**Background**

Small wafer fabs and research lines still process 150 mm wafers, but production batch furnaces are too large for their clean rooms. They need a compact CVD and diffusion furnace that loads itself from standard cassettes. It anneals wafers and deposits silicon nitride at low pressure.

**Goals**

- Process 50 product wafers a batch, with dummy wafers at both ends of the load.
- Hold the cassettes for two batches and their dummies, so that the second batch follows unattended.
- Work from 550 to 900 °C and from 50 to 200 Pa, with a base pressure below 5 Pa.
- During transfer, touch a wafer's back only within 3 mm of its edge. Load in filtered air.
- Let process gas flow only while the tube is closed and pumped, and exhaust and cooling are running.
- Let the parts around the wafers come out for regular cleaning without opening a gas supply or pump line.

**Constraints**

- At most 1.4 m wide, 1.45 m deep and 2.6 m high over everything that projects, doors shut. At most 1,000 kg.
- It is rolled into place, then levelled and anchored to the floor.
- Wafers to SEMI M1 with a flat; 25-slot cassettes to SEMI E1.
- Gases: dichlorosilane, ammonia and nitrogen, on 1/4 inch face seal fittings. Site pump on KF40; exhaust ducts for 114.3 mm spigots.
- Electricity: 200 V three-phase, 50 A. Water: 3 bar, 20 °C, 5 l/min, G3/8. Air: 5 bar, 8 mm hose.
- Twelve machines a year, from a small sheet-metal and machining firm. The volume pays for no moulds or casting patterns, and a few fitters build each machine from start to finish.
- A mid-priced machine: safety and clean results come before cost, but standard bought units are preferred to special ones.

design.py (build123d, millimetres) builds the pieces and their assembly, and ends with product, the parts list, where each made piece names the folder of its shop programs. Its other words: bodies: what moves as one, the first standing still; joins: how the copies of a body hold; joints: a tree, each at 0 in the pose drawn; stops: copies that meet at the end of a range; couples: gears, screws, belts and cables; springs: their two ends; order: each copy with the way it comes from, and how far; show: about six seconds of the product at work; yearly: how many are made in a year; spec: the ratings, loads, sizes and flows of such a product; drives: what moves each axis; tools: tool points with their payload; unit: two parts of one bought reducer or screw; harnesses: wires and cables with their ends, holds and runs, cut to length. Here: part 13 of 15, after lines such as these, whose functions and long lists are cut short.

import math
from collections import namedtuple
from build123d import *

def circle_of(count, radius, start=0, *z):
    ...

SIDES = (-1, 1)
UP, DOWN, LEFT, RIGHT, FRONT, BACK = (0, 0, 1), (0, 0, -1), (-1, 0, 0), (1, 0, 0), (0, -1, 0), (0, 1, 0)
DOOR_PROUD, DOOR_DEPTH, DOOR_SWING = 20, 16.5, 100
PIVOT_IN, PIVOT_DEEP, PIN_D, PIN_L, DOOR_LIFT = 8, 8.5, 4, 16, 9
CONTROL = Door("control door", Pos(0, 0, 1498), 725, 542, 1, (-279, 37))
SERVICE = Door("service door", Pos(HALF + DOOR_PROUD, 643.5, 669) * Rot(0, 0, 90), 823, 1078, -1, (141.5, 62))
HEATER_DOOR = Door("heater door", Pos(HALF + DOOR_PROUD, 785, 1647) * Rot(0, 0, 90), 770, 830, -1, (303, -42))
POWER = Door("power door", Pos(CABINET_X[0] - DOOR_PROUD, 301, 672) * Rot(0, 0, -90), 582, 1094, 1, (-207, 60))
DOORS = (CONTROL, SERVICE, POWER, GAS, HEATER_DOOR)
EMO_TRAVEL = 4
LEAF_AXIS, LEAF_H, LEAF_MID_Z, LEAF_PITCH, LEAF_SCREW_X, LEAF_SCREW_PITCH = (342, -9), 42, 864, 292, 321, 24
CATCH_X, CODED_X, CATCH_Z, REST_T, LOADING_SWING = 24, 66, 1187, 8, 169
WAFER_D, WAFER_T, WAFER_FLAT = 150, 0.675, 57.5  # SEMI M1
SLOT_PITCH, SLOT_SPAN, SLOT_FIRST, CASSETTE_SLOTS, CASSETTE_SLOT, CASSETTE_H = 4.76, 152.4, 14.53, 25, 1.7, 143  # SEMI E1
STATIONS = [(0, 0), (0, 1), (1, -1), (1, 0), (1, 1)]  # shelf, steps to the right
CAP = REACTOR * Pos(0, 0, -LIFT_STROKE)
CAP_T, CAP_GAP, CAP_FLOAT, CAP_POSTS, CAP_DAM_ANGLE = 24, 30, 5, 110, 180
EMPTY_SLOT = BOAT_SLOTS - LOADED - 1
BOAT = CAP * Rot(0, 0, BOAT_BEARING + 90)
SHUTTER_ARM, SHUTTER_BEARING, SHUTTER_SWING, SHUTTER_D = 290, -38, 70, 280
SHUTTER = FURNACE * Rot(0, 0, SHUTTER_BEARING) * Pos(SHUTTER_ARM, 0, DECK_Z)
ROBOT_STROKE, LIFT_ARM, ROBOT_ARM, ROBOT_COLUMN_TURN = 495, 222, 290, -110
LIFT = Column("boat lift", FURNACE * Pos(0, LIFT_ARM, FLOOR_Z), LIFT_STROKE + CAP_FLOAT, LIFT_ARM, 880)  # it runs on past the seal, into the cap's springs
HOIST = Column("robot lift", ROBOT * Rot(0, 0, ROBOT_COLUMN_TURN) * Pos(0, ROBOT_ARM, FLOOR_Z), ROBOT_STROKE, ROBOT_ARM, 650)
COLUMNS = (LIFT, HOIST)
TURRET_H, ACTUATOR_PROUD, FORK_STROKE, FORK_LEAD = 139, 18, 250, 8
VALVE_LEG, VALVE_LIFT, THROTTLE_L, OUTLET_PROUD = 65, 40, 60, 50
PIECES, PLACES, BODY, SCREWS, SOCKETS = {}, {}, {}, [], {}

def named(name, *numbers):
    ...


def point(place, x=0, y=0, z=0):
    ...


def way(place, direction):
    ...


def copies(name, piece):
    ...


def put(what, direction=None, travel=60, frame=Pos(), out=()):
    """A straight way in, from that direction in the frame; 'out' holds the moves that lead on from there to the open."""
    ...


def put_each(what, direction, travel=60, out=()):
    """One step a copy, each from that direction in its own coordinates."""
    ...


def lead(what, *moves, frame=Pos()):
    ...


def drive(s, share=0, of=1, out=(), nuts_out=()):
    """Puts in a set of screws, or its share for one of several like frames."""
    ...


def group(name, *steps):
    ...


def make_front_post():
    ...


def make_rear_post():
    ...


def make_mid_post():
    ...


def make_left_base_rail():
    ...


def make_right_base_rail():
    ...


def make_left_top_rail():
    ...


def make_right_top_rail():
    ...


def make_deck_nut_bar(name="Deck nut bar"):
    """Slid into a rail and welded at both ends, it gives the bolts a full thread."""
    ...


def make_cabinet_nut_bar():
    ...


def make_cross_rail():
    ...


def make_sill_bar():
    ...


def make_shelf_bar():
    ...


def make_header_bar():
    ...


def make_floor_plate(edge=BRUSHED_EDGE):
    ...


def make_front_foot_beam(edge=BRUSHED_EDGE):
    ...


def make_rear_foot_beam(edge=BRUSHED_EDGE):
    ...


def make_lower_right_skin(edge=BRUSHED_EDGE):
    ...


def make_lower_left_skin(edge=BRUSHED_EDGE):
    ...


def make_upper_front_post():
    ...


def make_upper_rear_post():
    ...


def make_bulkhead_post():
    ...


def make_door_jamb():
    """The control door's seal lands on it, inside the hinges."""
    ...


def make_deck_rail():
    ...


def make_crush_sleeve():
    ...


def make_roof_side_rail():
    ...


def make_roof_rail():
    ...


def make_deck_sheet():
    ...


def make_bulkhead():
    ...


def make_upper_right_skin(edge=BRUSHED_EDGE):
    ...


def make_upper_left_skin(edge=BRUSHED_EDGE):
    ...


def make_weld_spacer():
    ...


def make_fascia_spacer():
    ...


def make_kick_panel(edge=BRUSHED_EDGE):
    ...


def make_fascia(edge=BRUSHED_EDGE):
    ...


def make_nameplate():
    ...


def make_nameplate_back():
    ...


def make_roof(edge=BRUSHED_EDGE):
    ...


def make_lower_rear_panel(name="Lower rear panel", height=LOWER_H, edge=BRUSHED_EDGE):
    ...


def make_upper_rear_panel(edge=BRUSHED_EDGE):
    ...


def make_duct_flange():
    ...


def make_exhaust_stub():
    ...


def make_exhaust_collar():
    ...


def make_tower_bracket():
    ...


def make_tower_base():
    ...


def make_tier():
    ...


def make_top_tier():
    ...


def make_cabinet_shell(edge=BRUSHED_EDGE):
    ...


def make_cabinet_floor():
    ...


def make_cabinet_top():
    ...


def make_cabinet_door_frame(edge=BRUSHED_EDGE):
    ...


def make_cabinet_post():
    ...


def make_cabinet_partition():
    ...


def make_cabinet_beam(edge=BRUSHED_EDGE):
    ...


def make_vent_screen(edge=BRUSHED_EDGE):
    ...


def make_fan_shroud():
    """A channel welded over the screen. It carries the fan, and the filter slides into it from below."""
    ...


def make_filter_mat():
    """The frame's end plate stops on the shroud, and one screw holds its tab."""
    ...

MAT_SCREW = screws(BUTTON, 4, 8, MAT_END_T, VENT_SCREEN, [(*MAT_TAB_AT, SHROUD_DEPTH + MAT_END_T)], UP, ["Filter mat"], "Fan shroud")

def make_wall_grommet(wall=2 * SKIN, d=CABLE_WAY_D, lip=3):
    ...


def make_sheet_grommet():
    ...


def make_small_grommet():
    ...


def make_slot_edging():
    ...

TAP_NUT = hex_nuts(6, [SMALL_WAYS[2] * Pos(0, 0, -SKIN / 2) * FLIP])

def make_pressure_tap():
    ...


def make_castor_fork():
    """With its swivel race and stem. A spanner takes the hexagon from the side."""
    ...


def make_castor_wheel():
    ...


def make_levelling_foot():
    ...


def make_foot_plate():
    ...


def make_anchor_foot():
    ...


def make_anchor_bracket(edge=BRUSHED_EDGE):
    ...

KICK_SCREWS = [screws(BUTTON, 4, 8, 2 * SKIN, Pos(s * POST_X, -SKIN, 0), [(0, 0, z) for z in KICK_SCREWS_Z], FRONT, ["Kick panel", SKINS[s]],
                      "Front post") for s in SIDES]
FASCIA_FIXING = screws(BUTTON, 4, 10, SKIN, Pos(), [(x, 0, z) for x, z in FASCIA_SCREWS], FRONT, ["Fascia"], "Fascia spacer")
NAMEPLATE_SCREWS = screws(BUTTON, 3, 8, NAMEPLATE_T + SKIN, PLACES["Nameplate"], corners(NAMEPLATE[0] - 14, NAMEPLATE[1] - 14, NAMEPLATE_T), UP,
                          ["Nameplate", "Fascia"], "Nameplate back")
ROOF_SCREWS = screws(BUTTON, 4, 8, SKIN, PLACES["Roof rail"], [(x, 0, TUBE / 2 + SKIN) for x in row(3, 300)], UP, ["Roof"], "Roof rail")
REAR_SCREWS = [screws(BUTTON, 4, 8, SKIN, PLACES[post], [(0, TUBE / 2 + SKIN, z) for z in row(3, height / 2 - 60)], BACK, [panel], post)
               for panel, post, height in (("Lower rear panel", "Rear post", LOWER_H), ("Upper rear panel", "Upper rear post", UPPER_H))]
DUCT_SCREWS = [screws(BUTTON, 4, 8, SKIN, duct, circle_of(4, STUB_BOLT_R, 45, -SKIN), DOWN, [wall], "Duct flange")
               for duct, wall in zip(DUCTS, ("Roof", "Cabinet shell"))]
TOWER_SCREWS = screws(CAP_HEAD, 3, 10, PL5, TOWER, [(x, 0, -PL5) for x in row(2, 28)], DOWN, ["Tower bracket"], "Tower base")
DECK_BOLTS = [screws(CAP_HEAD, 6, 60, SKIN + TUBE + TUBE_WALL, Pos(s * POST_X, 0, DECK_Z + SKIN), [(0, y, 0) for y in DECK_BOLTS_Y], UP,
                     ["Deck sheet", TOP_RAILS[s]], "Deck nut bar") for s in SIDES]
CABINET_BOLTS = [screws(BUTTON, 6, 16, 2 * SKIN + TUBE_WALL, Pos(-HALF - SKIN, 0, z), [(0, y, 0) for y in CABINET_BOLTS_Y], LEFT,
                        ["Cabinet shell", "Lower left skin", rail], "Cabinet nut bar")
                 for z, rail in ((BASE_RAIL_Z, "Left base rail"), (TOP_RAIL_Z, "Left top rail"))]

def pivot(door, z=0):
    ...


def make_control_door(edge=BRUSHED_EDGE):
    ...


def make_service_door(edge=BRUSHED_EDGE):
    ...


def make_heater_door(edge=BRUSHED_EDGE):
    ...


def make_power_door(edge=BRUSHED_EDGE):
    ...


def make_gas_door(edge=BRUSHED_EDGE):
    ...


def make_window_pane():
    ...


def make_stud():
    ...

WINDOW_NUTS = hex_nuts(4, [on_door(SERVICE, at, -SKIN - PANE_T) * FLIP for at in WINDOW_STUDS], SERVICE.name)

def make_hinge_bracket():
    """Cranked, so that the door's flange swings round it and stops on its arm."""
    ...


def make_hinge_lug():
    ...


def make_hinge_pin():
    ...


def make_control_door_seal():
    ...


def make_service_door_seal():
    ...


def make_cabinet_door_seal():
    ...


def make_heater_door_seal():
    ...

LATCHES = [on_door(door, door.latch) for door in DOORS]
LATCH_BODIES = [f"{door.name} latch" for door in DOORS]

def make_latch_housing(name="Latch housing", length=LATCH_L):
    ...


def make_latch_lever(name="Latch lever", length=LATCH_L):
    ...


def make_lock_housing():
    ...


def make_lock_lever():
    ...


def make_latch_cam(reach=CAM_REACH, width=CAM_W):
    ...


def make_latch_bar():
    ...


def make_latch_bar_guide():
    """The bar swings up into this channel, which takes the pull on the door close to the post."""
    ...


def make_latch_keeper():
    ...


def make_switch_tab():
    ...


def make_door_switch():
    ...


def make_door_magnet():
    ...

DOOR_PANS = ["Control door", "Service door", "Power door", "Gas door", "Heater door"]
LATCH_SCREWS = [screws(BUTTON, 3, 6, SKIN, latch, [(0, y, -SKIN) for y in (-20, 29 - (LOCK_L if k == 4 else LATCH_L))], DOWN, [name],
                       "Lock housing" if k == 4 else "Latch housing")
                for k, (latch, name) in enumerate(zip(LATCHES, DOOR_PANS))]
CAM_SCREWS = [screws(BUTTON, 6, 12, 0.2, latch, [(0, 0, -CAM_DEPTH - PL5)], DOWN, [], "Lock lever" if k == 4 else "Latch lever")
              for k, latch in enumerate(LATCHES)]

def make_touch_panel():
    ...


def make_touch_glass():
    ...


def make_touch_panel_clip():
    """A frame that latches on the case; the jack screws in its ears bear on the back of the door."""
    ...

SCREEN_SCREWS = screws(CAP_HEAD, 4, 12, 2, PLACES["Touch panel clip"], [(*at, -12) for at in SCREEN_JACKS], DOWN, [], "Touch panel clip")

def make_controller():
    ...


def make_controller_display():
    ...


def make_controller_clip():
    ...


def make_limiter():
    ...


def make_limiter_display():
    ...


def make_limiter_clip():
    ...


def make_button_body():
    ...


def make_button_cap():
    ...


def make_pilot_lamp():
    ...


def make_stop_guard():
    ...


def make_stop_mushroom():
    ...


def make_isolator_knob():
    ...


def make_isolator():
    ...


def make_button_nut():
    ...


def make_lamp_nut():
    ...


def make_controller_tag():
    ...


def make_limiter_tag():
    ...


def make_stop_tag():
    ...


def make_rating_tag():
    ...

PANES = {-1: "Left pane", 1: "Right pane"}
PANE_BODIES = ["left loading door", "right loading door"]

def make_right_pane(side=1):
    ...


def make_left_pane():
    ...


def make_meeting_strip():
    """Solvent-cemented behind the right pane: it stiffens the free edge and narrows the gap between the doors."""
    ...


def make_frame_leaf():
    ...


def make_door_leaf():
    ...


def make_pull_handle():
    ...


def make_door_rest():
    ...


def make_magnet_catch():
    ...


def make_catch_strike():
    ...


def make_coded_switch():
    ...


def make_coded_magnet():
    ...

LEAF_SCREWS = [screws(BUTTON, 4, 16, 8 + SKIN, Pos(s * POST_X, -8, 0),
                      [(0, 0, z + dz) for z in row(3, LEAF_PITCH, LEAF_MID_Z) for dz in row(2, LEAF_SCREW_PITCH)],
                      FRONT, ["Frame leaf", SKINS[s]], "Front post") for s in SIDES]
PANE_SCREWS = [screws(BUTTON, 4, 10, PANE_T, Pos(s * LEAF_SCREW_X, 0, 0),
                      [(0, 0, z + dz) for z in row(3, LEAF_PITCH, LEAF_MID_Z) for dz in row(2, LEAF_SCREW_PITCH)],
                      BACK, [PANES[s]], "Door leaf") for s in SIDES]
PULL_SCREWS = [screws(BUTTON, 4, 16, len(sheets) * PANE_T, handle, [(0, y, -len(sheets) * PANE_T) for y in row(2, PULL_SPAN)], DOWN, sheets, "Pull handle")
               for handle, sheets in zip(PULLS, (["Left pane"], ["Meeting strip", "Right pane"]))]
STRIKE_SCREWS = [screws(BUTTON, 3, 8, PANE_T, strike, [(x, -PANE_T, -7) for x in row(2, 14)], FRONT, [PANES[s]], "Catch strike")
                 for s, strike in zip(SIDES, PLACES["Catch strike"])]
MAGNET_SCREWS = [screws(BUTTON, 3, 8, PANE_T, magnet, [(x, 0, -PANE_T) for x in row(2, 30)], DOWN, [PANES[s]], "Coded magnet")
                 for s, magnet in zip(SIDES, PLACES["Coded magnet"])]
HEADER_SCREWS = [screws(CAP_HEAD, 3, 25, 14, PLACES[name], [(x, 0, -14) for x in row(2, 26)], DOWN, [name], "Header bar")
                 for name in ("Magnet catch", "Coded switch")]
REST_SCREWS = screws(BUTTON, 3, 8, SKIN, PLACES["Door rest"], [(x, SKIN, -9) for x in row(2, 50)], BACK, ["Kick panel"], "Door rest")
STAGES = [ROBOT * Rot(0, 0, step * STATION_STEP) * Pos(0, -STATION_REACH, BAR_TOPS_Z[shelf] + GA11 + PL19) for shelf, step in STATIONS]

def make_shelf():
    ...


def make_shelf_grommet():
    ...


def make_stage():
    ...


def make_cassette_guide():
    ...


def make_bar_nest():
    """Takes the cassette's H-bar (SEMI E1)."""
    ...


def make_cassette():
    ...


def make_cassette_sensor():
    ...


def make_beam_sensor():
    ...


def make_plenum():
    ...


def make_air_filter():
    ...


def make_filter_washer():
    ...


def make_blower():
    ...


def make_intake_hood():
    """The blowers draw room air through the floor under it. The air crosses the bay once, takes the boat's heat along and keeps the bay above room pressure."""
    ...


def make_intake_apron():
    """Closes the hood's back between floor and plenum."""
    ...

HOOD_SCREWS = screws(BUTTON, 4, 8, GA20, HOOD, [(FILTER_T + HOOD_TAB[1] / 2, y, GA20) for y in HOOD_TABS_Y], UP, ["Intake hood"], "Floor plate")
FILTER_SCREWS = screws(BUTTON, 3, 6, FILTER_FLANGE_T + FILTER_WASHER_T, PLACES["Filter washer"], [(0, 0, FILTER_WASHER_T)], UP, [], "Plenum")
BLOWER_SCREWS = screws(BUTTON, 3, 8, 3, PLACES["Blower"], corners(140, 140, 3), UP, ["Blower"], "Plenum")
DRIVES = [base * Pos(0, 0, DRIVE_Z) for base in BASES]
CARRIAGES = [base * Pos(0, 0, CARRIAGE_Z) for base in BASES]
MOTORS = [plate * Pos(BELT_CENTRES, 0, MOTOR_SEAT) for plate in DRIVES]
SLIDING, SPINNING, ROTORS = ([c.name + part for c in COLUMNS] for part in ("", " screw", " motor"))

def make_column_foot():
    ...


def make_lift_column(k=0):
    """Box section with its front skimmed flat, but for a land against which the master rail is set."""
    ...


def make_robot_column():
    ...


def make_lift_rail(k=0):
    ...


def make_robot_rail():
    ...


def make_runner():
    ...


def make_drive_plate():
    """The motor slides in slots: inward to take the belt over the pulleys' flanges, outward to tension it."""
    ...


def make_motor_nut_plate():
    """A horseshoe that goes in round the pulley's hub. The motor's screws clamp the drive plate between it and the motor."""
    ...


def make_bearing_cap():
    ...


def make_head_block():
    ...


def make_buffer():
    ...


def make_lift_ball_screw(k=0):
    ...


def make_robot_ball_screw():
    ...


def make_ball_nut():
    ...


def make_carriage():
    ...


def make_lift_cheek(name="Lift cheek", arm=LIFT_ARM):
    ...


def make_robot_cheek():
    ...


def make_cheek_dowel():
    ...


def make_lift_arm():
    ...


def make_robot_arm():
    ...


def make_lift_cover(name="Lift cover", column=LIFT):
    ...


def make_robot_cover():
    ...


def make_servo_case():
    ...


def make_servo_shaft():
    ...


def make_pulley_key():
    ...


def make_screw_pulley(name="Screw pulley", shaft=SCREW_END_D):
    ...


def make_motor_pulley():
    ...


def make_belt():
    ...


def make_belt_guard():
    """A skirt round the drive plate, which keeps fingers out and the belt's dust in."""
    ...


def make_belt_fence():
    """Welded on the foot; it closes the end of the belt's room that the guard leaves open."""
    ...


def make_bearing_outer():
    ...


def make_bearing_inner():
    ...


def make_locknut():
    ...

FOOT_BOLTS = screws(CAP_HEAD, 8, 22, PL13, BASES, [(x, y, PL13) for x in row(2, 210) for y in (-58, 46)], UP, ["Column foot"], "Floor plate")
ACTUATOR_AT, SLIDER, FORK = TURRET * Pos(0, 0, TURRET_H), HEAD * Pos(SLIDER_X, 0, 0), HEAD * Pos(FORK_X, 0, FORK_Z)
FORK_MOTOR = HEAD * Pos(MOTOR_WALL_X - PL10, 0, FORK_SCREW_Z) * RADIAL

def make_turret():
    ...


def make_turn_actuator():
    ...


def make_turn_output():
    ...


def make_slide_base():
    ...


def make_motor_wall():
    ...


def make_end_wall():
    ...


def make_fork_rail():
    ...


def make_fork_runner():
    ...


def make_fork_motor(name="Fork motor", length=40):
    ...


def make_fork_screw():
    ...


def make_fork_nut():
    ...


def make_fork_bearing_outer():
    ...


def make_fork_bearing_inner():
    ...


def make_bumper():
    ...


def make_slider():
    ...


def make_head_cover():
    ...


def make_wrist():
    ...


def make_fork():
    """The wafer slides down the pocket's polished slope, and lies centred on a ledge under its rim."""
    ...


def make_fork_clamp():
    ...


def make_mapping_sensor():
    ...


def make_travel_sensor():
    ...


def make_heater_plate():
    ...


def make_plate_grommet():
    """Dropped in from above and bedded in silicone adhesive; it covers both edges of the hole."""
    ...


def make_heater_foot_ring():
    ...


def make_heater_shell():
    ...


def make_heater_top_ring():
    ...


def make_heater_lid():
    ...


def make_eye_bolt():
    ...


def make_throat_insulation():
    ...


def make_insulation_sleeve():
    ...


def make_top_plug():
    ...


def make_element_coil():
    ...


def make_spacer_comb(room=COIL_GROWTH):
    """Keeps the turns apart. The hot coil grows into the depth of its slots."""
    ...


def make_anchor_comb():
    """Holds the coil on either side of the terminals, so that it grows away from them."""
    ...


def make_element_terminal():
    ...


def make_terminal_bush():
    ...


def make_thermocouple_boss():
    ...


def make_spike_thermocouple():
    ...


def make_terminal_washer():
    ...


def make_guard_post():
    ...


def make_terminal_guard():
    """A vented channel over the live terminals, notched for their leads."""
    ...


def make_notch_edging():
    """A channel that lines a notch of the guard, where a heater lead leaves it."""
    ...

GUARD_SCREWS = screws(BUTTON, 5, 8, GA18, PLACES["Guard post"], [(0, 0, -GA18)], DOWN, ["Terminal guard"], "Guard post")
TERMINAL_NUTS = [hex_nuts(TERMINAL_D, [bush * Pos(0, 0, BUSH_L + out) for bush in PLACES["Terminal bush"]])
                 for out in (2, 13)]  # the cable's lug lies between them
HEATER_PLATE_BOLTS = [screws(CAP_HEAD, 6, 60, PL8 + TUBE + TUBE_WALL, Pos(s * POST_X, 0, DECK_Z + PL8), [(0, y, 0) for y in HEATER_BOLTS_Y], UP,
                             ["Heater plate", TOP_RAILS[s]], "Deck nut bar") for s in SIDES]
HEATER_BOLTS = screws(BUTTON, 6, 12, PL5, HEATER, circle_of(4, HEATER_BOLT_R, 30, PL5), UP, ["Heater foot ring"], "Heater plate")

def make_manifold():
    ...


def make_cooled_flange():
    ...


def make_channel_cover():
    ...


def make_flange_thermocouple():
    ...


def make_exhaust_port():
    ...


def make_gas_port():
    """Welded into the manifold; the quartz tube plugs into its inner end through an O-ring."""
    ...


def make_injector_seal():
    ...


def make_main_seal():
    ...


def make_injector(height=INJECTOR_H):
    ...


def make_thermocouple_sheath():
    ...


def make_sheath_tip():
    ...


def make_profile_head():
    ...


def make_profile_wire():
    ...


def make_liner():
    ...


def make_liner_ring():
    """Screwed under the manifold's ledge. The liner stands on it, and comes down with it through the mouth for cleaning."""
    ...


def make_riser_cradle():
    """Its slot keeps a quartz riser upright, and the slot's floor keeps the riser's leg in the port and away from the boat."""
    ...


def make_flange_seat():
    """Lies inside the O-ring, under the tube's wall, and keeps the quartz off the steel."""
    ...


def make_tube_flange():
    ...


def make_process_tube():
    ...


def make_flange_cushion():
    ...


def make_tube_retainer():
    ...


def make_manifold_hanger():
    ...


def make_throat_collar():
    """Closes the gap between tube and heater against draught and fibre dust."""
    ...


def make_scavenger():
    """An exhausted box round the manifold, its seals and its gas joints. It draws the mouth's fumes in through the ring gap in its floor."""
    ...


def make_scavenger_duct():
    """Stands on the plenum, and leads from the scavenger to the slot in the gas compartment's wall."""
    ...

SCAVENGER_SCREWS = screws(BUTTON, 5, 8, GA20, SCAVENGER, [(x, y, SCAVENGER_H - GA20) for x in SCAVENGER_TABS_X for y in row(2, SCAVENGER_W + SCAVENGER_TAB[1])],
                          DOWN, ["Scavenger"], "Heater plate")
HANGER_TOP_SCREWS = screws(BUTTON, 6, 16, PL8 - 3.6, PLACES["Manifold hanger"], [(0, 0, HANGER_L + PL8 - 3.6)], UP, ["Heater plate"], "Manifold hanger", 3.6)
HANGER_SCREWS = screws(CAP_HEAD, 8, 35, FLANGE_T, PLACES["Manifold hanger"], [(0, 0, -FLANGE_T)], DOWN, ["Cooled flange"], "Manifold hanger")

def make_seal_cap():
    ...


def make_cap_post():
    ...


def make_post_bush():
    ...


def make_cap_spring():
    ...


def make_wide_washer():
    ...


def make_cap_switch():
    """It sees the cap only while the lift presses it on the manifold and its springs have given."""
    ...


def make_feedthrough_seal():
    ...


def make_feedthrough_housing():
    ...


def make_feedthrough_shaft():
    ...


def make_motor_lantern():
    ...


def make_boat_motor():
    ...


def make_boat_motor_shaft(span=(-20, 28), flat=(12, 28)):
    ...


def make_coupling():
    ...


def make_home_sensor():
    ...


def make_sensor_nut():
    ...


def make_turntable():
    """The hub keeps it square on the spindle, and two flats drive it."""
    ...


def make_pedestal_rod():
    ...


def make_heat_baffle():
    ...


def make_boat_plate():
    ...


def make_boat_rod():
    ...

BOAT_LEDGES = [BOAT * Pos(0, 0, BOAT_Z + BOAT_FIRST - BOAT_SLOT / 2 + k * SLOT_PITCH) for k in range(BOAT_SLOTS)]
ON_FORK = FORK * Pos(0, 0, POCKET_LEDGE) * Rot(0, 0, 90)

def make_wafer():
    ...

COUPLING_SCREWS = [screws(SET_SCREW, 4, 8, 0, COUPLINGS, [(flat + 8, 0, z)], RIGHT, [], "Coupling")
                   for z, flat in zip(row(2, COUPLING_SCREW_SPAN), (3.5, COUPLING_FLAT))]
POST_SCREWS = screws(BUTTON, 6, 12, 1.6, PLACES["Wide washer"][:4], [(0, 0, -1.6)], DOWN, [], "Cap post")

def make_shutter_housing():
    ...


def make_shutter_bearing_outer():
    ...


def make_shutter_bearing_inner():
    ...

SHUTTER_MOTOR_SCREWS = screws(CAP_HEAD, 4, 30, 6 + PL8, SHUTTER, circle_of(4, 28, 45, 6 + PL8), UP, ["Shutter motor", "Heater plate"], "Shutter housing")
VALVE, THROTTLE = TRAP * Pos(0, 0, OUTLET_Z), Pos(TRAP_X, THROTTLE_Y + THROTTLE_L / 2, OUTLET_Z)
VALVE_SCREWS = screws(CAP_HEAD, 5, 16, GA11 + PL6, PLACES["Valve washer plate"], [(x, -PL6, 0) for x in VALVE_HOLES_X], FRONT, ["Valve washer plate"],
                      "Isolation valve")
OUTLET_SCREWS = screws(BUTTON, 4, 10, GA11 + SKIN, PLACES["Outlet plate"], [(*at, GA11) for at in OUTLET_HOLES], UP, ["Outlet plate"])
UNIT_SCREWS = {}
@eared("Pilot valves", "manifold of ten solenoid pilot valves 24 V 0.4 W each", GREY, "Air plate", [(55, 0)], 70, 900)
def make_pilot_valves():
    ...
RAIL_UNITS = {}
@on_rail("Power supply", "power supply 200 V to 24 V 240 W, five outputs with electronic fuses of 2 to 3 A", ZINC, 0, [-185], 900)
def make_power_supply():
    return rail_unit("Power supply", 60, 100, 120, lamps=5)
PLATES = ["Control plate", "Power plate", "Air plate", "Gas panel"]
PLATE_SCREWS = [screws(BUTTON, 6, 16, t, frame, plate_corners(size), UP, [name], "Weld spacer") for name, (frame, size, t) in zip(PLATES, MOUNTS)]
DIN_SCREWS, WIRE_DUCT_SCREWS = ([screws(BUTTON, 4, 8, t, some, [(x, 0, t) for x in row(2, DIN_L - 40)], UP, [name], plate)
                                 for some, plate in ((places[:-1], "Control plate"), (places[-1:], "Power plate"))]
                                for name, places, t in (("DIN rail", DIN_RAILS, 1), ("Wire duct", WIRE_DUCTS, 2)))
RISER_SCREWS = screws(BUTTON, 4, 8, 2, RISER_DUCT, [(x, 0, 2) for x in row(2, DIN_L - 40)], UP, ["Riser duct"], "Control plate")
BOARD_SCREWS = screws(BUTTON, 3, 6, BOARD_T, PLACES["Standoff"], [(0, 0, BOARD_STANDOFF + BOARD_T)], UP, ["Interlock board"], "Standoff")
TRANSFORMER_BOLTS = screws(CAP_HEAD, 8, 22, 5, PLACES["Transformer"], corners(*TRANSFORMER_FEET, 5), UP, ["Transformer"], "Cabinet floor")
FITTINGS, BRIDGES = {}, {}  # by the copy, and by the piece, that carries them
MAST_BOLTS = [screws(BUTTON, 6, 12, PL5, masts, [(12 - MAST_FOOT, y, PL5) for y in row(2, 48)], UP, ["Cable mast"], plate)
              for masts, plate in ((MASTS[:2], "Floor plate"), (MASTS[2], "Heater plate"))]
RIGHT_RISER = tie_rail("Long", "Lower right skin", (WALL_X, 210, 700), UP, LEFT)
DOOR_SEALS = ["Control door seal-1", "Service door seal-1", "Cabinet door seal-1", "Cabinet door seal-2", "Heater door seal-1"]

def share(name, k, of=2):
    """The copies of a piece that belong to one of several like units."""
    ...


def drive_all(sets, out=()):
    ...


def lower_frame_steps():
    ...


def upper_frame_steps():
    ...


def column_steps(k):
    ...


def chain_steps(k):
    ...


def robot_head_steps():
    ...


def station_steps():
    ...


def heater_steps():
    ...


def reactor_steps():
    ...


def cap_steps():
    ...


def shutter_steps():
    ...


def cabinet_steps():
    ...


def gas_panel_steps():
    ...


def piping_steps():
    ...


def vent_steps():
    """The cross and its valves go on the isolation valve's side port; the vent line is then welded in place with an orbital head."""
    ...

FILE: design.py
def plate_steps(plate):
    frame, first = PLACES[plate][0], plate == PLATES[0]
    steps = put(plate)
    if first:
        steps += put("Standoff", DOWN, 30, frame) + put(["Interlock board-1", "Riser duct-1"], UP, 30, frame) + drive(BOARD_SCREWS) + drive(RISER_SCREWS)
    if plate in PLATES[:2]:
        rails, ducts = (named(name)[:-1] if first else named(name)[-1:] for name in ("DIN rail", "Wire duct"))
        steps += put(rails + ducts, UP, 60, frame) + drive(DIN_SCREWS[not first]) + drive(WIRE_DUCT_SCREWS[not first])
        steps += put([copy for name, rail in RAIL_UNITS.items() if f"DIN rail-{rail + 1}" in rails for copy in named(name)], UP, 80, frame)
    for name, fixing in UNIT_SCREWS.items():
        if fixing.into == plate:
            unit = [copy for part, entry in PIECES.items() if entry.get("bought") == PIECES[name]["bought"] for copy in named(part)]
            steps += put(unit, UP, 160, frame) + drive(fixing)
    return steps


def door_steps(k):
    door, n = DOORS[k], k + 1
    latch = ["Lock housing-1", "Lock lever-1"] if door is HEATER_DOOR else [f"Latch housing-{n}", f"Latch lever-{n}"]
    cam = ["Latch cam-1", "Latch bar-1", "Latch cam-2", "Latch cam-3", "Latch cam-4"][k]

    def outside(*things):
        return [step for what in things for step in put(what, FRONT, 120, door.place)]

    def inside(*things):
        return [step for what in things for step in put(what, BACK, 120, door.place)]

    steps = put(DOOR_PANS[k]) + inside(share("Hinge lug", k, 5) + named("Latch bar guide") * (door is SERVICE))
    steps += lead(share("Hinge pin", k, 5), (0, 0, -DOOR_LIFT), (0, 40, 0), frame=door.place) + inside(DOOR_SEALS[k], f"Door magnet-{n}")
    if door is SERVICE:
        steps += put(cam, DOWN)  # into its guide first; the latch's square then enters it
    steps += outside(latch) + drive(LATCH_SCREWS[k])
    if door is CONTROL:
        steps += outside("Touch panel", "Touch glass", "Controller", "Controller display", "Limiter", "Limiter display", "Button body", "Start button",
                         "Stop button", "Reset button",
                         "Pilot lamp", ["Stop guard-1", "Stop mushroom-1"], "Controller tag", "Limiter tag", "Stop tag", "Rating tag")
        steps += inside("Touch panel clip", "Controller clip", "Limiter clip", "Button nut", "Lamp nut") + drive(SCREEN_SCREWS)
        return group(door.name, steps) + lead(f"@{door.name}", (0, 0, DOOR_LIFT), (0, -150, 0)) + put(cam, BACK, 40, out=[(60, 0, 0)]) + drive(CAM_SCREWS[k])
    if door is POWER:
        steps += inside("Isolator")
    steps += outside("Window stud") + inside("Window pane", WINDOW_NUTS) if door is SERVICE else inside(cam)
    return group(door.name, steps, drive(CAM_SCREWS[k])) + lead(f"@{door.name}", (0, 0, DOOR_LIFT), (22 * door.hand, 0, 0), (0, -150, 0), frame=door.place)


LAST_WELDED = {"Cabinet shell-1": "Switch tab-4", "Cabinet floor-1": "Switch tab-4", "Control door-1": "Hinge lug-2"}


def with_fittings(steps):
    """Tie rails, mounts and earth studs follow the piece that carries them; plastic mounts wait for its last weld."""
    full = []
    for step in steps:
        full.append({**step, "steps": with_fittings(step["steps"])} if "group" in step else step)
        for holder, fittings in FITTINGS.items():
            full += put_each([copy for copy in fittings if (LAST_WELDED.get(holder, holder) if copy in named("Tie mount") else holder) in step.get("put", ())], UP, 40)
    return full


OUT_AT_THE_SIDE = (700, 0, 0)
ORDER = with_fittings(
    lower_frame_steps()
    + put("Air filter", RIGHT, 200) + put("Filter washer", RIGHT) + drive(FILTER_SCREWS) + put("Blower", RIGHT, 200) + drive(BLOWER_SCREWS)
    + group("lift", column_steps(0), put("Post bush", UP)) + lead("@lift", (0, 0, 5), (0, -40, 0), (0, 0, 1100)) + drive(FOOT_BOLTS, 0, 2)
    + lead("Drip tray", (0, 0, 20), (0, -300, 0), (0, 0, 1100)) + put("Leak sensor", UP)
    + group("robot", column_steps(1), robot_head_steps()) + lead("@robot", (0, 0, 5), (0, 40, 0), (0, 0, 1100)) + drive(FOOT_BOLTS, 1, 2)
    + station_steps()
    + group("upper frame", upper_frame_steps()) + put("@upper frame", UP) + put(named("Sheet grommet")[:-1], UP) + put("Small grommet-1", LEFT)
    + put(["Small grommet-2", "Pressure tap-1"], FRONT) + put(TAP_NUT, BACK)
    + [step for s, bolts in zip(SIDES, DECK_BOLTS) for step in drive(bolts, out=[(-60 * s, 0, 0)])]
    + put("Heater plate", RIGHT, 800) + [step for s, bolts in zip(SIDES, HEATER_PLATE_BOLTS) for step in put(bolts.names, UP, 61, out=[(-60 * s, 0, 0)])]
    + put("Plate grommet", UP) + put("Manifold hanger", DOWN) + drive(HANGER_TOP_SCREWS)
    + group("heater", heater_steps()) + put("@heater", UP, 850)
    + [step for bolt, aside in zip(HEATER_BOLTS.names, circle_of(4, 25, 30, 0)) for step in put(bolt, UP, 20, out=[aside])]
    + group("reactor", reactor_steps()) + lead("@reactor", (0, 0, -735), (0, -40, 0), OUT_AT_THE_SIDE) + drive(HANGER_SCREWS)
    + group("cabinet", cabinet_steps()) + put("@cabinet", LEFT) + drive(CABINET_BOLTS[0], out=[(0, 0, 40)]) + drive(CABINET_BOLTS[1], out=[(0, 0, -60)])
    + lead("Wall grommet-1", (-100, 0, 0), (0, -20, 0), (-350, 0, 0)) + put([*named("Wall grommet")[1:], "Slot edging-1"], LEFT, 450)
    + group("air plate", plate_steps("Air plate")) + put("@air plate", LEFT, 450) + drive(PLATE_SCREWS[2])
    + group("gas panel", gas_panel_steps()) + lead("@gas panel", (0, -100, 0), (-350, 0, 0)) + drive(PLATE_SCREWS[3], out=[(0, -150, 0)])
    + put(named("Inlet nut")[:-1], BACK)
    + piping_steps() + put("Valve washer plate", LEFT, 450) + drive(VALVE_SCREWS)
    + drive(OUTLET_SCREWS, nuts_out=[(0, -60, 0), (0, 0, -150), (0, -130, 0), (-450, 0, 0)])
    + vent_steps() + lead("Scavenger", (0, 0, -175), (0, -60, 0), OUT_AT_THE_SIDE) + drive(SCAVENGER_SCREWS, out=[(0, 0, -200)])
    + group("shutter", shutter_steps()) + lead("@shutter", (0, 0, -110), OUT_AT_THE_SIDE) + put(["Shutter motor-1", "Shutter motor shaft-1"], UP, 850)
    + drive(SHUTTER_MOTOR_SCREWS)
    + put_each(COUPLING_SCREWS[0].names[1], UP, out=[(0, 0, -150)])
    + put("Cap switch", DOWN, 110, out=[OUT_AT_THE_SIDE])
    + put("Cap spring", UP) + group("cap", cap_steps()) + lead("@cap", (0, 0, 170), OUT_AT_THE_SIDE) + put("Wide washer", DOWN)
    + drive(POST_SCREWS, out=[(0, 0, -60)])
    + put_each("Home sensor-2", UP, 24, [(0, 0, -80)]) + put_each("Sensor nut-2", UP, 10, [(0, 0, -80)])
    + group("pedestal", put("Heat baffle-1"), put("Pedestal rod", UP), *(put(baffle, UP, 350) for baffle in named("Heat baffle")[1:]))
    + lead("@pedestal", (0, 0, 10), OUT_AT_THE_SIDE)
    + group("boat", put("Boat plate-1"), put("Boat rod", UP), put("Boat plate-2", UP), put(named("Wafer")[1:], BACK, 200, BOAT))
    + lead("@boat", (0, 0, 7), OUT_AT_THE_SIDE) + lead("Wafer-1", (0, 0, 20), (0, 150, 0), OUT_AT_THE_SIDE)
    + chain_steps(0) + chain_steps(1) + put("Cable mast-3", RIGHT, 300) + drive(MAST_BOLTS[1])
    + lead("Transformer", (0, 0, 50), (-400, 0, 0)) + drive(TRANSFORMER_BOLTS, out=[(0, 0, 380), (-400, 0, 0)])
    + group("power plate", plate_steps("Power plate")) + put("@power plate", LEFT, 450) + drive(PLATE_SCREWS[1])
    + group("control plate", plate_steps("Control plate")) + lead("@control plate", (0, -10, 0), (0, 0, 800)) + drive(PLATE_SCREWS[0])
    + put(named("Duct lid")[:-1], FRONT, 110, out=[(0, 0, 800)]) + put(named("Duct lid")[-1], LEFT, 450)
    + lead("Intake hood", (0, 0, 18), (60, 0, 0), (0, -1000, 0)) + drive(HOOD_SCREWS)
    + put(TERMINAL_NUTS[1], LEFT, 30) + group("terminal guard", put("Terminal guard"), put("Notch edging", RIGHT, 70))
    + lead("@terminal guard", (-66, 0, 0), (0, 130, 0), (50, 0, 0), (0, 400, 0)) + drive(GUARD_SCREWS)
    + [step for k in range(len(DOORS)) for step in door_steps(k)] + put("Isolator knob", LEFT)
    + group("fascia", put("Fascia"), put("Nameplate", FRONT), put("Nameplate back", BACK), drive(NAMEPLATE_SCREWS))

    + put("@fascia", FRONT) + drive(FASCIA_FIXING)
    + group("roof", put("Duct flange-1"), put("Exhaust stub", UP), put("Roof", DOWN), drive(DUCT_SCREWS[0])) + put("@roof", UP) + drive(ROOF_SCREWS)
    + put(["Lower rear panel-1", "Upper rear panel-1"], BACK) + drive_all(REAR_SCREWS)
    + put(["Tower base-1", "Green tier-1", "Amber tier-1", "Red tier-1"], UP, 200) + drive(TOWER_SCREWS)
    + group("kick panel", put("Kick panel"), put("Door rest", FRONT), drive(REST_SCREWS)) + put("@kick panel", FRONT) + drive_all(KICK_SCREWS)
    + put(named("Magnet catch") + named("Coded switch"), FRONT) + drive_all(HEADER_SCREWS)
    + [step for k in (3, 4, 5, 1, 2) for step in lead(f"Cassette-{k}", (0, 0, 20), (40 * (STATIONS[k - 1][1] != 0), 0, 0), (0, -350, 0))]
    + [step for k, s in enumerate(SIDES) for step in
       group(PANE_BODIES[k], put(PANES[s]), put("Meeting strip", BACK) if s > 0 else [],
             *(put([f"Frame leaf-{n}", f"Door leaf-{n}"], FRONT) for n in range(3 * k + 1, 3 * k + 4)), drive(PANE_SCREWS[k]),
             put([f"Pull handle-{k + 1}", f"Coded magnet-{k + 1}"], FRONT), put(f"Catch strike-{k + 1}", BACK),
             drive_all([PULL_SCREWS[k], MAGNET_SCREWS[k], STRIKE_SCREWS[k]]))
       + put(f"@{PANE_BODIES[k]}", FRONT) + drive(LEAF_SCREWS[k])]
)


# ================================================================ Axes
def joint(name, kind, on, place, span=None, moves=None, axis=UP, **more):
    return {"name": name, "type": kind, "on": on, "moves": moves or name, "at": point(place), "axis": way(place, axis),
            **({"range": list(span)} if span else {}), **more}


def fork_height(underside):
    """The robot lift's travel that brings the carried wafer's underside to that height."""
    return round(underside - ON_FORK.position.Z, 2)


LATCH_UNITS = [[f"Latch lever-{k}", f"Latch housing-{k}"] for k in range(1, 5)] + [["Lock lever-1", "Lock housing-1"]]
EMO_UNIT = ["Stop mushroom-1", "Stop guard-1"]

JOINTS = [
    joint("shutter", "hinge", "frame", SHUTTER, (0, SHUTTER_SWING)),
    joint(LIFT.name, "slide", "frame", CARRIAGES[0], (0, LIFT.stroke), after={"shutter": SHUTTER_SWING}),
    joint("cap float", "slide", LIFT.name, CAP, (-CAP_FLOAT, 0), "cap"),
    joint("boat turn", "hinge", "cap", CAP, moves="boat"),
    joint(HOIST.name, "slide", "frame", CARRIAGES[1], (0, ROBOT_STROKE)),
    joint("robot turn", "hinge", HOIST.name, ACTUATOR_AT, (-120, 85), "robot head"),
    joint("fork", "slide", "robot head", SLIDER, (0, FORK_STROKE), axis=RIGHT,
          after={"robot turn": -90, HOIST.name: 220}),  # or at any other station
    joint("fork screw", "hinge", "robot head", FORK_MOTOR),
    *(joint(name, "hinge", "frame", place) for name, place in zip(SPINNING + ROTORS, DRIVES + MOTORS)),
    joint("isolation valve", "slide", "frame", VALVE, (0, VALVE_LIFT), axis=DOWN),
    joint("throttle", "hinge", "frame", THROTTLE, (0, 90), axis=RIGHT),
    *(joint(name, "hinge", "frame", Pos(s * LEAF_AXIS[0], LEAF_AXIS[1], LEAF_MID_Z), (0, LOADING_SWING), axis=(0, 0, s), holds_by="hand")
      for s, name in zip(SIDES, PANE_BODIES)),
    *(joint(door.name, "hinge", "frame", pivot(door), (0, DOOR_SWING), axis=(0, 0, door.hand), after={latch: 90}, holds_by="hand",
            lifts_off=door is not POWER) for door, latch in zip(DOORS, LATCH_BODIES)),  # while it is shut, the isolator's fork keeps the power door on
    *(joint(name, "hinge", door.name, place, (0, 90), axis=(0, 0, door.hand), holds_by=unit)
      for name, door, place, unit in zip(LATCH_BODIES, DOORS, LATCHES, LATCH_UNITS)),
    joint("emergency stop", "slide", CONTROL.name, PLACES["Stop mushroom"][0], (0, EMO_TRAVEL), axis=DOWN, holds_by=EMO_UNIT),
]
STOPS = [
    *({"joint": c.name, "at": at, "between": [f"Carriage-{k + 1}", f"Buffer-{2 * k + first}"]}
      for k, c in enumerate(COLUMNS) for at, first in ((0, 1), (c.stroke, 5))),
    {"joint": "cap float", "at": 0, "between": ["Wide washer-1", "Lift arm-1"]},
    {"joint": "cap float", "at": -CAP_FLOAT, "between": ["Cap post-1", "Lift arm-1"]},
    *({"joint": "fork", "at": at, "between": ["Slider-1", bumper]} for at, bumper in zip((0, FORK_STROKE), named("Bumper"))),
    *({"joint": "isolation valve", "at": at, "between": ["Valve poppet-1", "Isolation valve-1"]} for at in (0, VALVE_LIFT)),
    *({"joint": "emergency stop", "at": at, "between": EMO_UNIT} for at in (0, EMO_TRAVEL)),
    *({"joint": name, "at": 0, "between": [f"Catch strike-{k}", f"Magnet catch-{k}"]} for k, name in enumerate(PANE_BODIES, 1)),
    # The steel doors have no stay: this stop ends their swing, but would not bear a hard push
    *({"joint": door.name, "at": DOOR_SWING, "between": [f"{name}-1", f"Hinge bracket-{2 * k + 1}"]} for k, (door, name) in enumerate(zip(DOORS, DOOR_PANS))),
]
AT_CASSETTE = fork_height(STAGES[3].position.Z + SLOT_FIRST + 12 * SLOT_PITCH - WAFER_T / 2)
AT_BOAT = fork_height(BOAT_LEDGES[EMPTY_SLOT].position.Z + 0.7)


if __name__ == "__main__":
    assembly = Compound(children=[
        *copies("Front post", make_front_post()),  # Front post
        *copies("Rear post", make_rear_post()),  # Rear post
        *copies("Mid post", make_mid_post()),  # Mid post
        *copies("Left base rail", make_left_base_rail()),  # Left base rail
        *copies("Right base rail", make_right_base_rail()),  # Right base rail
        *copies("Left top rail", make_left_top_rail()),  # Left top rail
        *copies("Right top rail", make_right_top_rail()),  # Right top rail
        *copies("Deck nut bar", make_deck_nut_bar()),  # Deck nut bar
        *copies("Cabinet nut bar", make_cabinet_nut_bar()),  # Cabinet nut bar
        *copies("Cross rail", make_cross_rail()),  # Cross rail
        *copies("Sill bar", make_sill_bar()),  # Sill bar
        *copies("Shelf bar", make_shelf_bar()),  # Shelf bar
        *copies("Header bar", make_header_bar()),  # Header bar
        *copies("Floor plate", make_floor_plate()),  # Floor plate
        *copies("Front foot beam", make_front_foot_beam()),  # Front foot beam
        *copies("Rear foot beam", make_rear_foot_beam()),  # Rear foot beam
        *copies("Lower right skin", make_lower_right_skin()),  # Lower right skin
        *copies("Lower left skin", make_lower_left_skin()),  # Lower left skin
        *copies("Upper front post", make_upper_front_post()),  # Upper front post
        *copies("Upper rear post", make_upper_rear_post()),  # Upper rear post
        *copies("Bulkhead post", make_bulkhead_post()),  # Bulkhead post
        *copies("Door jamb", make_door_jamb()),  # Door jamb
        *copies("Deck rail", make_deck_rail()),  # Deck rail
        *copies("Crush sleeve", make_crush_sleeve()),  # Crush sleeve
        *copies("Roof side rail", make_roof_side_rail()),  # Roof side rail
        *copies("Roof rail", make_roof_rail()),  # Roof rail
        *copies("Deck sheet", make_deck_sheet()),  # Deck sheet
        *copies("Bulkhead", make_bulkhead()),  # Bulkhead
        *copies("Upper right skin", make_upper_right_skin()),  # Upper right skin
        *copies("Upper left skin", make_upper_left_skin()),  # Upper left skin
        *copies("Weld spacer", make_weld_spacer()),  # Weld spacer
        *copies("Fascia spacer", make_fascia_spacer()),  # Fascia spacer
        *copies("Kick panel", make_kick_panel()),  # Kick panel
        *copies("Fascia", make_fascia()),  # Fascia
        *copies("Nameplate", make_nameplate()),  # Nameplate
        *copies("Nameplate back", make_nameplate_back()),  # Nameplate back
        *copies("Roof", make_roof()),  # Roof
        *copies("Lower rear panel", make_lower_rear_panel()),  # Lower rear panel
        *copies("Upper rear panel", make_upper_rear_panel()),  # Upper rear panel
        *copies("Duct flange", make_duct_flange()),  # Duct flange
        *copies("Exhaust stub", make_exhaust_stub()),  # Exhaust stub
        *copies("Exhaust collar", make_exhaust_collar()),  # Exhaust collar
        *copies("Tower bracket", make_tower_bracket()),  # Tower bracket
        *copies("Tower base", make_tower_base()),  # Tower base
        *copies("Green tier", make_tier()),  # Green tier
        *copies("Amber tier", make_tier()),  # Amber tier
        *copies("Red tier", make_top_tier()),  # Red tier
        *copies("Cabinet shell", make_cabinet_shell()),  # Cabinet shell
        *copies("Cabinet floor", make_cabinet_floor()),  # Cabinet floor
        *copies("Cabinet top", make_cabinet_top()),  # Cabinet top
        *copies("Cabinet door frame", make_cabinet_door_frame()),  # Cabinet door frame
        *copies("Cabinet post", make_cabinet_post()),  # Cabinet post
        *copies("Cabinet partition", make_cabinet_partition()),  # Cabinet partition
        *copies("Cabinet beam", make_cabinet_beam()),  # Cabinet beam
        *copies("Vent screen", make_vent_screen()),  # Vent screen
        *copies("Fan shroud", make_fan_shroud()),  # Fan shroud
        *copies("Filter mat", make_filter_mat()),  # Filter mat
        *copies("Wall grommet", make_wall_grommet()),  # Wall grommet
        *copies("Sheet grommet", make_sheet_grommet()),  # Sheet grommet
        *copies("Small grommet", make_small_grommet()),  # Small grommet
        *copies("Slot edging", make_slot_edging()),  # Slot edging
        *copies("Pressure tap", make_pressure_tap()),  # Pressure tap
        *copies("Castor fork", make_castor_fork()),  # Castor fork
        *copies("Castor wheel", make_castor_wheel()),  # Castor wheel
        *copies("Levelling foot", make_levelling_foot()),  # Levelling foot
        *copies("Foot plate", make_foot_plate()),  # Foot plate
        *copies("Anchor foot", make_anchor_foot()),  # Anchor foot
        *copies("Anchor bracket", make_anchor_bracket()),  # Anchor bracket
        *copies("Control door", make_control_door()),  # Control door
        *copies("Service door", make_service_door()),  # Service door
        *copies("Heater door", make_heater_door()),  # Heater door
        *copies("Power door", make_power_door()),  # Power door
        *copies("Gas door", make_gas_door()),  # Gas door
        *copies("Window pane", make_window_pane()),  # Window pane
        *copies("Window stud", make_stud()),  # Window stud
        *copies("Hinge bracket", make_hinge_bracket()),  # Hinge bracket
        *copies("Hinge lug", make_hinge_lug()),  # Hinge lug
        *copies("Hinge pin", make_hinge_pin()),  # Hinge pin
        *copies("Control door seal", make_control_door_seal()),  # Control door seal
        *copies("Service door seal", make_service_door_seal()),  # Service door seal
        *copies("Cabinet door seal", make_cabinet_door_seal()),  # Cabinet door seal
        *copies("Heater door seal", make_heater_door_seal()),  # Heater door seal
        *copies("Latch housing", make_latch_housing()),  # Latch housing
        *copies("Latch lever", make_latch_lever()),  # Latch lever
        *copies("Lock housing", make_lock_housing()),  # Lock housing
        *copies("Lock lever", make_lock_lever()),  # Lock lever
        *copies("Latch cam", make_latch_cam()),  # Latch cam
        *copies("Latch bar", make_latch_bar()),  # Latch bar
        *copies("Latch bar guide", make_latch_bar_guide()),  # Latch bar guide
        *copies("Latch keeper", make_latch_keeper()),  # Latch keeper
        *copies("Switch tab", make_switch_tab()),  # Switch tab
        *copies("Door switch", make_door_switch()),  # Door switch
        *copies("Door magnet", make_door_magnet()),  # Door magnet
        *copies("Touch panel", make_touch_panel()),  # Touch panel
        *copies("Touch glass", make_touch_glass()),  # Touch glass
        *copies("Touch panel clip", make_touch_panel_clip()),  # Touch panel clip
        *copies("Controller", make_controller()),  # Controller
        *copies("Controller display", make_controller_display()),  # Controller display
        *copies("Controller clip", make_controller_clip()),  # Controller clip
        *copies("Limiter", make_limiter()),  # Limiter
        *copies("Limiter display", make_limiter_display()),  # Limiter display
        *copies("Limiter clip", make_limiter_clip()),  # Limiter clip
        *copies("Button body", make_button_body()),  # Button body
        *copies("Start button", make_button_cap()),  # Start button
        *copies("Stop button", make_button_cap()),  # Stop button
        *copies("Reset button", make_button_cap()),  # Reset button
        *copies("Pilot lamp", make_pilot_lamp()),  # Pilot lamp
        *copies("Stop guard", make_stop_guard()),  # Stop guard
        *copies("Stop mushroom", make_stop_mushroom()),  # Stop mushroom
        *copies("Isolator knob", make_isolator_knob()),  # Isolator knob
        *copies("Isolator", make_isolator()),  # Isolator
        *copies("Button nut", make_button_nut()),  # Button nut
        *copies("Lamp nut", make_lamp_nut()),  # Lamp nut
        *copies("Controller tag", make_controller_tag()),  # Controller tag
        *copies("Limiter tag", make_limiter_tag()),  # Limiter tag
        *copies("Stop tag", make_stop_tag()),  # Stop tag
        *copies("Rating tag", make_rating_tag()),  # Rating tag
        *copies("Right pane", make_right_pane()),  # Right pane
        *copies("Left pane", make_left_pane()),  # Left pane
        *copies("Meeting strip", make_meeting_strip()),  # Meeting strip
        *copies("Frame leaf", make_frame_leaf()),  # Frame leaf
        *copies("Door leaf", make_door_leaf()),  # Door leaf
        *copies("Pull handle", make_pull_handle()),  # Pull handle
        *copies("Door rest", make_door_rest()),  # Door rest
        *copies("Magnet catch", make_magnet_catch()),  # Magnet catch
        *copies("Catch strike", make_catch_strike()),  # Catch strike
        *copies("Coded switch", make_coded_switch()),  # Coded switch
        *copies("Coded magnet", make_coded_magnet()),  # Coded magnet
        *copies("Shelf", make_shelf()),  # Shelf
        *copies("Shelf grommet", make_shelf_grommet()),  # Shelf grommet
        *copies("Stage", make_stage()),  # Stage
        *copies("Cassette guide", make_cassette_guide()),  # Cassette guide
        *copies("Bar nest", make_bar_nest()),  # Bar nest
        *copies("Cassette", make_cassette()),  # Cassette
        *copies("Cassette sensor", make_cassette_sensor()),  # Cassette sensor
        *copies("Beam sensor", make_beam_sensor()),  # Beam sensor
        *copies("Plenum", make_plenum()),  # Plenum
        *copies("Air filter", make_air_filter()),  # Air filter
        *copies("Filter washer", make_filter_washer()),  # Filter washer
        *copies("Blower", make_blower()),  # Blower
        *copies("Intake hood", make_intake_hood()),  # Intake hood
        *copies("Intake apron", make_intake_apron()),  # Intake apron
        *copies("Column foot", make_column_foot()),  # Column foot
        *copies("Lift column", make_lift_column()),  # Lift column
        *copies("Robot column", make_robot_column()),  # Robot column
        *copies("Lift rail", make_lift_rail()),  # Lift rail
        *copies("Robot rail", make_robot_rail()),  # Robot rail
        *copies("Runner", make_runner()),  # Runner
        *copies("Drive plate", make_drive_plate()),  # Drive plate
        *copies("Motor nut plate", make_motor_nut_plate()),  # Motor nut plate
        *copies("Bearing cap", make_bearing_cap()),  # Bearing cap
        *copies("Head block", make_head_block()),  # Head block
        *copies("Buffer", make_buffer()),  # Buffer
        *copies("Lift ball screw", make_lift_ball_screw()),  # Lift ball screw
        *copies("Robot ball screw", make_robot_ball_screw()),  # Robot ball screw
        *copies("Ball nut", make_ball_nut()),  # Ball nut
        *copies("Carriage", make_carriage()),  # Carriage
        *copies("Lift cheek", make_lift_cheek()),  # Lift cheek
        *copies("Robot cheek", make_robot_cheek()),  # Robot cheek
        *copies("Cheek dowel", make_cheek_dowel()),  # Cheek dowel
        *copies("Lift arm", make_lift_arm()),  # Lift arm
        *copies("Robot arm", make_robot_arm()),  # Robot arm
        *copies("Lift cover", make_lift_cover()),  # Lift cover
        *copies("Robot cover", make_robot_cover()),  # Robot cover
        *copies("Servo case", make_servo_case()),  # Servo case
        *copies("Servo shaft", make_servo_shaft()),  # Servo shaft
        *copies("Pulley key", make_pulley_key()),  # Pulley key
        *copies("Screw pulley", make_screw_pulley()),  # Screw pulley
        *copies("Motor pulley", make_motor_pulley()),  # Motor pulley
        *copies("Belt", make_belt()),  # Belt
        *copies("Belt guard", make_belt_guard()),  # Belt guard
        *copies("Belt fence", make_belt_fence()),  # Belt fence
        *copies("Bearing outer", make_bearing_outer()),  # Bearing outer
        *copies("Bearing inner", make_bearing_inner()),  # Bearing inner
        *copies("Locknut", make_locknut()),  # Locknut
        *copies("Turret", make_turret()),  # Turret
        *copies("Turn actuator", make_turn_actuator()),  # Turn actuator
        *copies("Turn output", make_turn_output()),  # Turn output
        *copies("Slide base", make_slide_base()),  # Slide base
        *copies("Motor wall", make_motor_wall()),  # Motor wall
        *copies("End wall", make_end_wall()),  # End wall
        *copies("Fork rail", make_fork_rail()),  # Fork rail
        *copies("Fork runner", make_fork_runner()),  # Fork runner
        *copies("Fork motor", make_fork_motor()),  # Fork motor
        *copies("Fork screw", make_fork_screw()),  # Fork screw
        *copies("Fork nut", make_fork_nut()),  # Fork nut
        *copies("Fork bearing outer", make_fork_bearing_outer()),  # Fork bearing outer
        *copies("Fork bearing inner", make_fork_bearing_inner()),  # Fork bearing inner
        *copies("Bumper", make_bumper()),  # Bumper
        *copies("Slider", make_slider()),  # Slider
        *copies("Head cover", make_head_cover()),  # Head cover
        *copies("Wrist", make_wrist()),  # Wrist
        *copies("Fork", make_fork()),  # Fork
        *copies("Fork clamp", make_fork_clamp()),  # Fork clamp
        *copies("Mapping sensor", make_mapping_sensor()),  # Mapping sensor
        *copies("Travel sensor", make_travel_sensor()),  # Travel sensor
        *copies("Heater plate", make_heater_plate()),  # Heater plate
        *copies("Plate grommet", make_plate_grommet()),  # Plate grommet
        *copies("Heater foot ring", make_heater_foot_ring()),  # Heater foot ring
        *copies("Heater shell", make_heater_shell()),  # Heater shell
        *copies("Heater top ring", make_heater_top_ring()),  # Heater top ring
        *copies("Heater lid", make_heater_lid()),  # Heater lid
        *copies("Eye bolt", make_eye_bolt()),  # Eye bolt
        *copies("Throat insulation", make_throat_insulation()),  # Throat insulation
        *copies("Insulation sleeve", make_insulation_sleeve()),  # Insulation sleeve
        *copies("Top plug", make_top_plug()),  # Top plug
        *copies("Element coil", make_element_coil()),  # Element coil
        *copies("Spacer comb", make_spacer_comb()),  # Spacer comb
        *copies("Anchor comb", make_anchor_comb()),  # Anchor comb
        *copies("Element terminal", make_element_terminal()),  # Element terminal
        *copies("Terminal bush", make_terminal_bush()),  # Terminal bush
        *copies("Thermocouple boss", make_thermocouple_boss()),  # Thermocouple boss
        *copies("Spike thermocouple", make_spike_thermocouple()),  # Spike thermocouple
        *copies("Terminal washer", make_terminal_washer()),  # Terminal washer
        *copies("Guard post", make_guard_post()),  # Guard post
        *copies("Terminal guard", make_terminal_guard()),  # Terminal guard
        *copies("Notch edging", make_notch_edging()),  # Notch edging
        *copies("Manifold", make_manifold()),  # Manifold
        *copies("Cooled flange", make_cooled_flange()),  # Cooled flange
        *copies("Channel cover", make_channel_cover()),  # Channel cover
        *copies("Flange thermocouple", make_flange_thermocouple()),  # Flange thermocouple
        *copies("Exhaust port", make_exhaust_port()),  # Exhaust port
        *copies("Gas port", make_gas_port()),  # Gas port
        *copies("Injector seal", make_injector_seal()),  # Injector seal
        *copies("Main seal", make_main_seal()),  # Main seal
        *copies("Injector", make_injector()),  # Injector
        *copies("Thermocouple sheath", make_thermocouple_sheath()),  # Thermocouple sheath
        *copies("Sheath tip", make_sheath_tip()),  # Sheath tip
        *copies("Profile head", make_profile_head()),  # Profile head
        *copies("Profile wire", make_profile_wire()),  # Profile wire
        *copies("Liner", make_liner()),  # Liner
        *copies("Liner ring", make_liner_ring()),  # Liner ring
        *copies("Riser cradle", make_riser_cradle()),  # Riser cradle
        *copies("Flange seat", make_flange_seat()),  # Flange seat
        *copies("Tube flange", make_tube_flange()),  # Tube flange
        *copies("Process tube", make_process_tube()),  # Process tube
        *copies("Flange cushion", make_flange_cushion()),  # Flange cushion
        *copies("Tube retainer", make_tube_retainer()),  # Tube retainer
        *copies("Manifold hanger", make_manifold_hanger()),  # Manifold hanger
        *copies("Throat collar", make_throat_collar()),  # Throat collar
        *copies("Scavenger", make_scavenger()),  # Scavenger
        *copies("Scavenger duct", make_scavenger_duct()),  # Scavenger duct
        *copies("Seal cap", make_seal_cap()),  # Seal cap
        *copies("Cap post", make_cap_post()),  # Cap post
        *copies("Post bush", make_post_bush()),  # Post bush
        *copies("Cap spring", make_cap_spring()),  # Cap spring
        *copies("Wide washer", make_wide_washer()),  # Wide washer
        *copies("Cap switch", make_cap_switch()),  # Cap switch
        *copies("Feedthrough seal", make_feedthrough_seal()),  # Feedthrough seal
        *copies("Feedthrough housing", make_feedthrough_housing()),  # Feedthrough housing
        *copies("Feedthrough shaft", make_feedthrough_shaft()),  # Feedthrough shaft
        *copies("Motor lantern", make_motor_lantern()),  # Motor lantern
        *copies("Boat motor", make_boat_motor()),  # Boat motor
        *copies("Boat motor shaft", make_boat_motor_shaft()),  # Boat motor shaft
        *copies("Coupling", make_coupling()),  # Coupling
        *copies("Home sensor", make_home_sensor()),  # Home sensor
        *copies("Sensor nut", make_sensor_nut()),  # Sensor nut
        *copies("Turntable", make_turntable()),  # Turntable
        *copies("Pedestal rod", make_pedestal_rod()),  # Pedestal rod
        *copies("Heat baffle", make_heat_baffle()),  # Heat baffle
        *copies("Boat plate", make_boat_plate()),  # Boat plate
        *copies("Boat rod", make_boat_rod()),  # Boat rod
        *copies("Wafer", make_wafer()),  # Wafer
        *copies("Shutter housing", make_shutter_housing()),  # Shutter housing
        *copies("Shutter bearing outer", make_shutter_bearing_outer()),  # Shutter bearing outer
        *copies("Shutter bearing inner", make_shutter_bearing_inner()),  # Shutter bearing inner
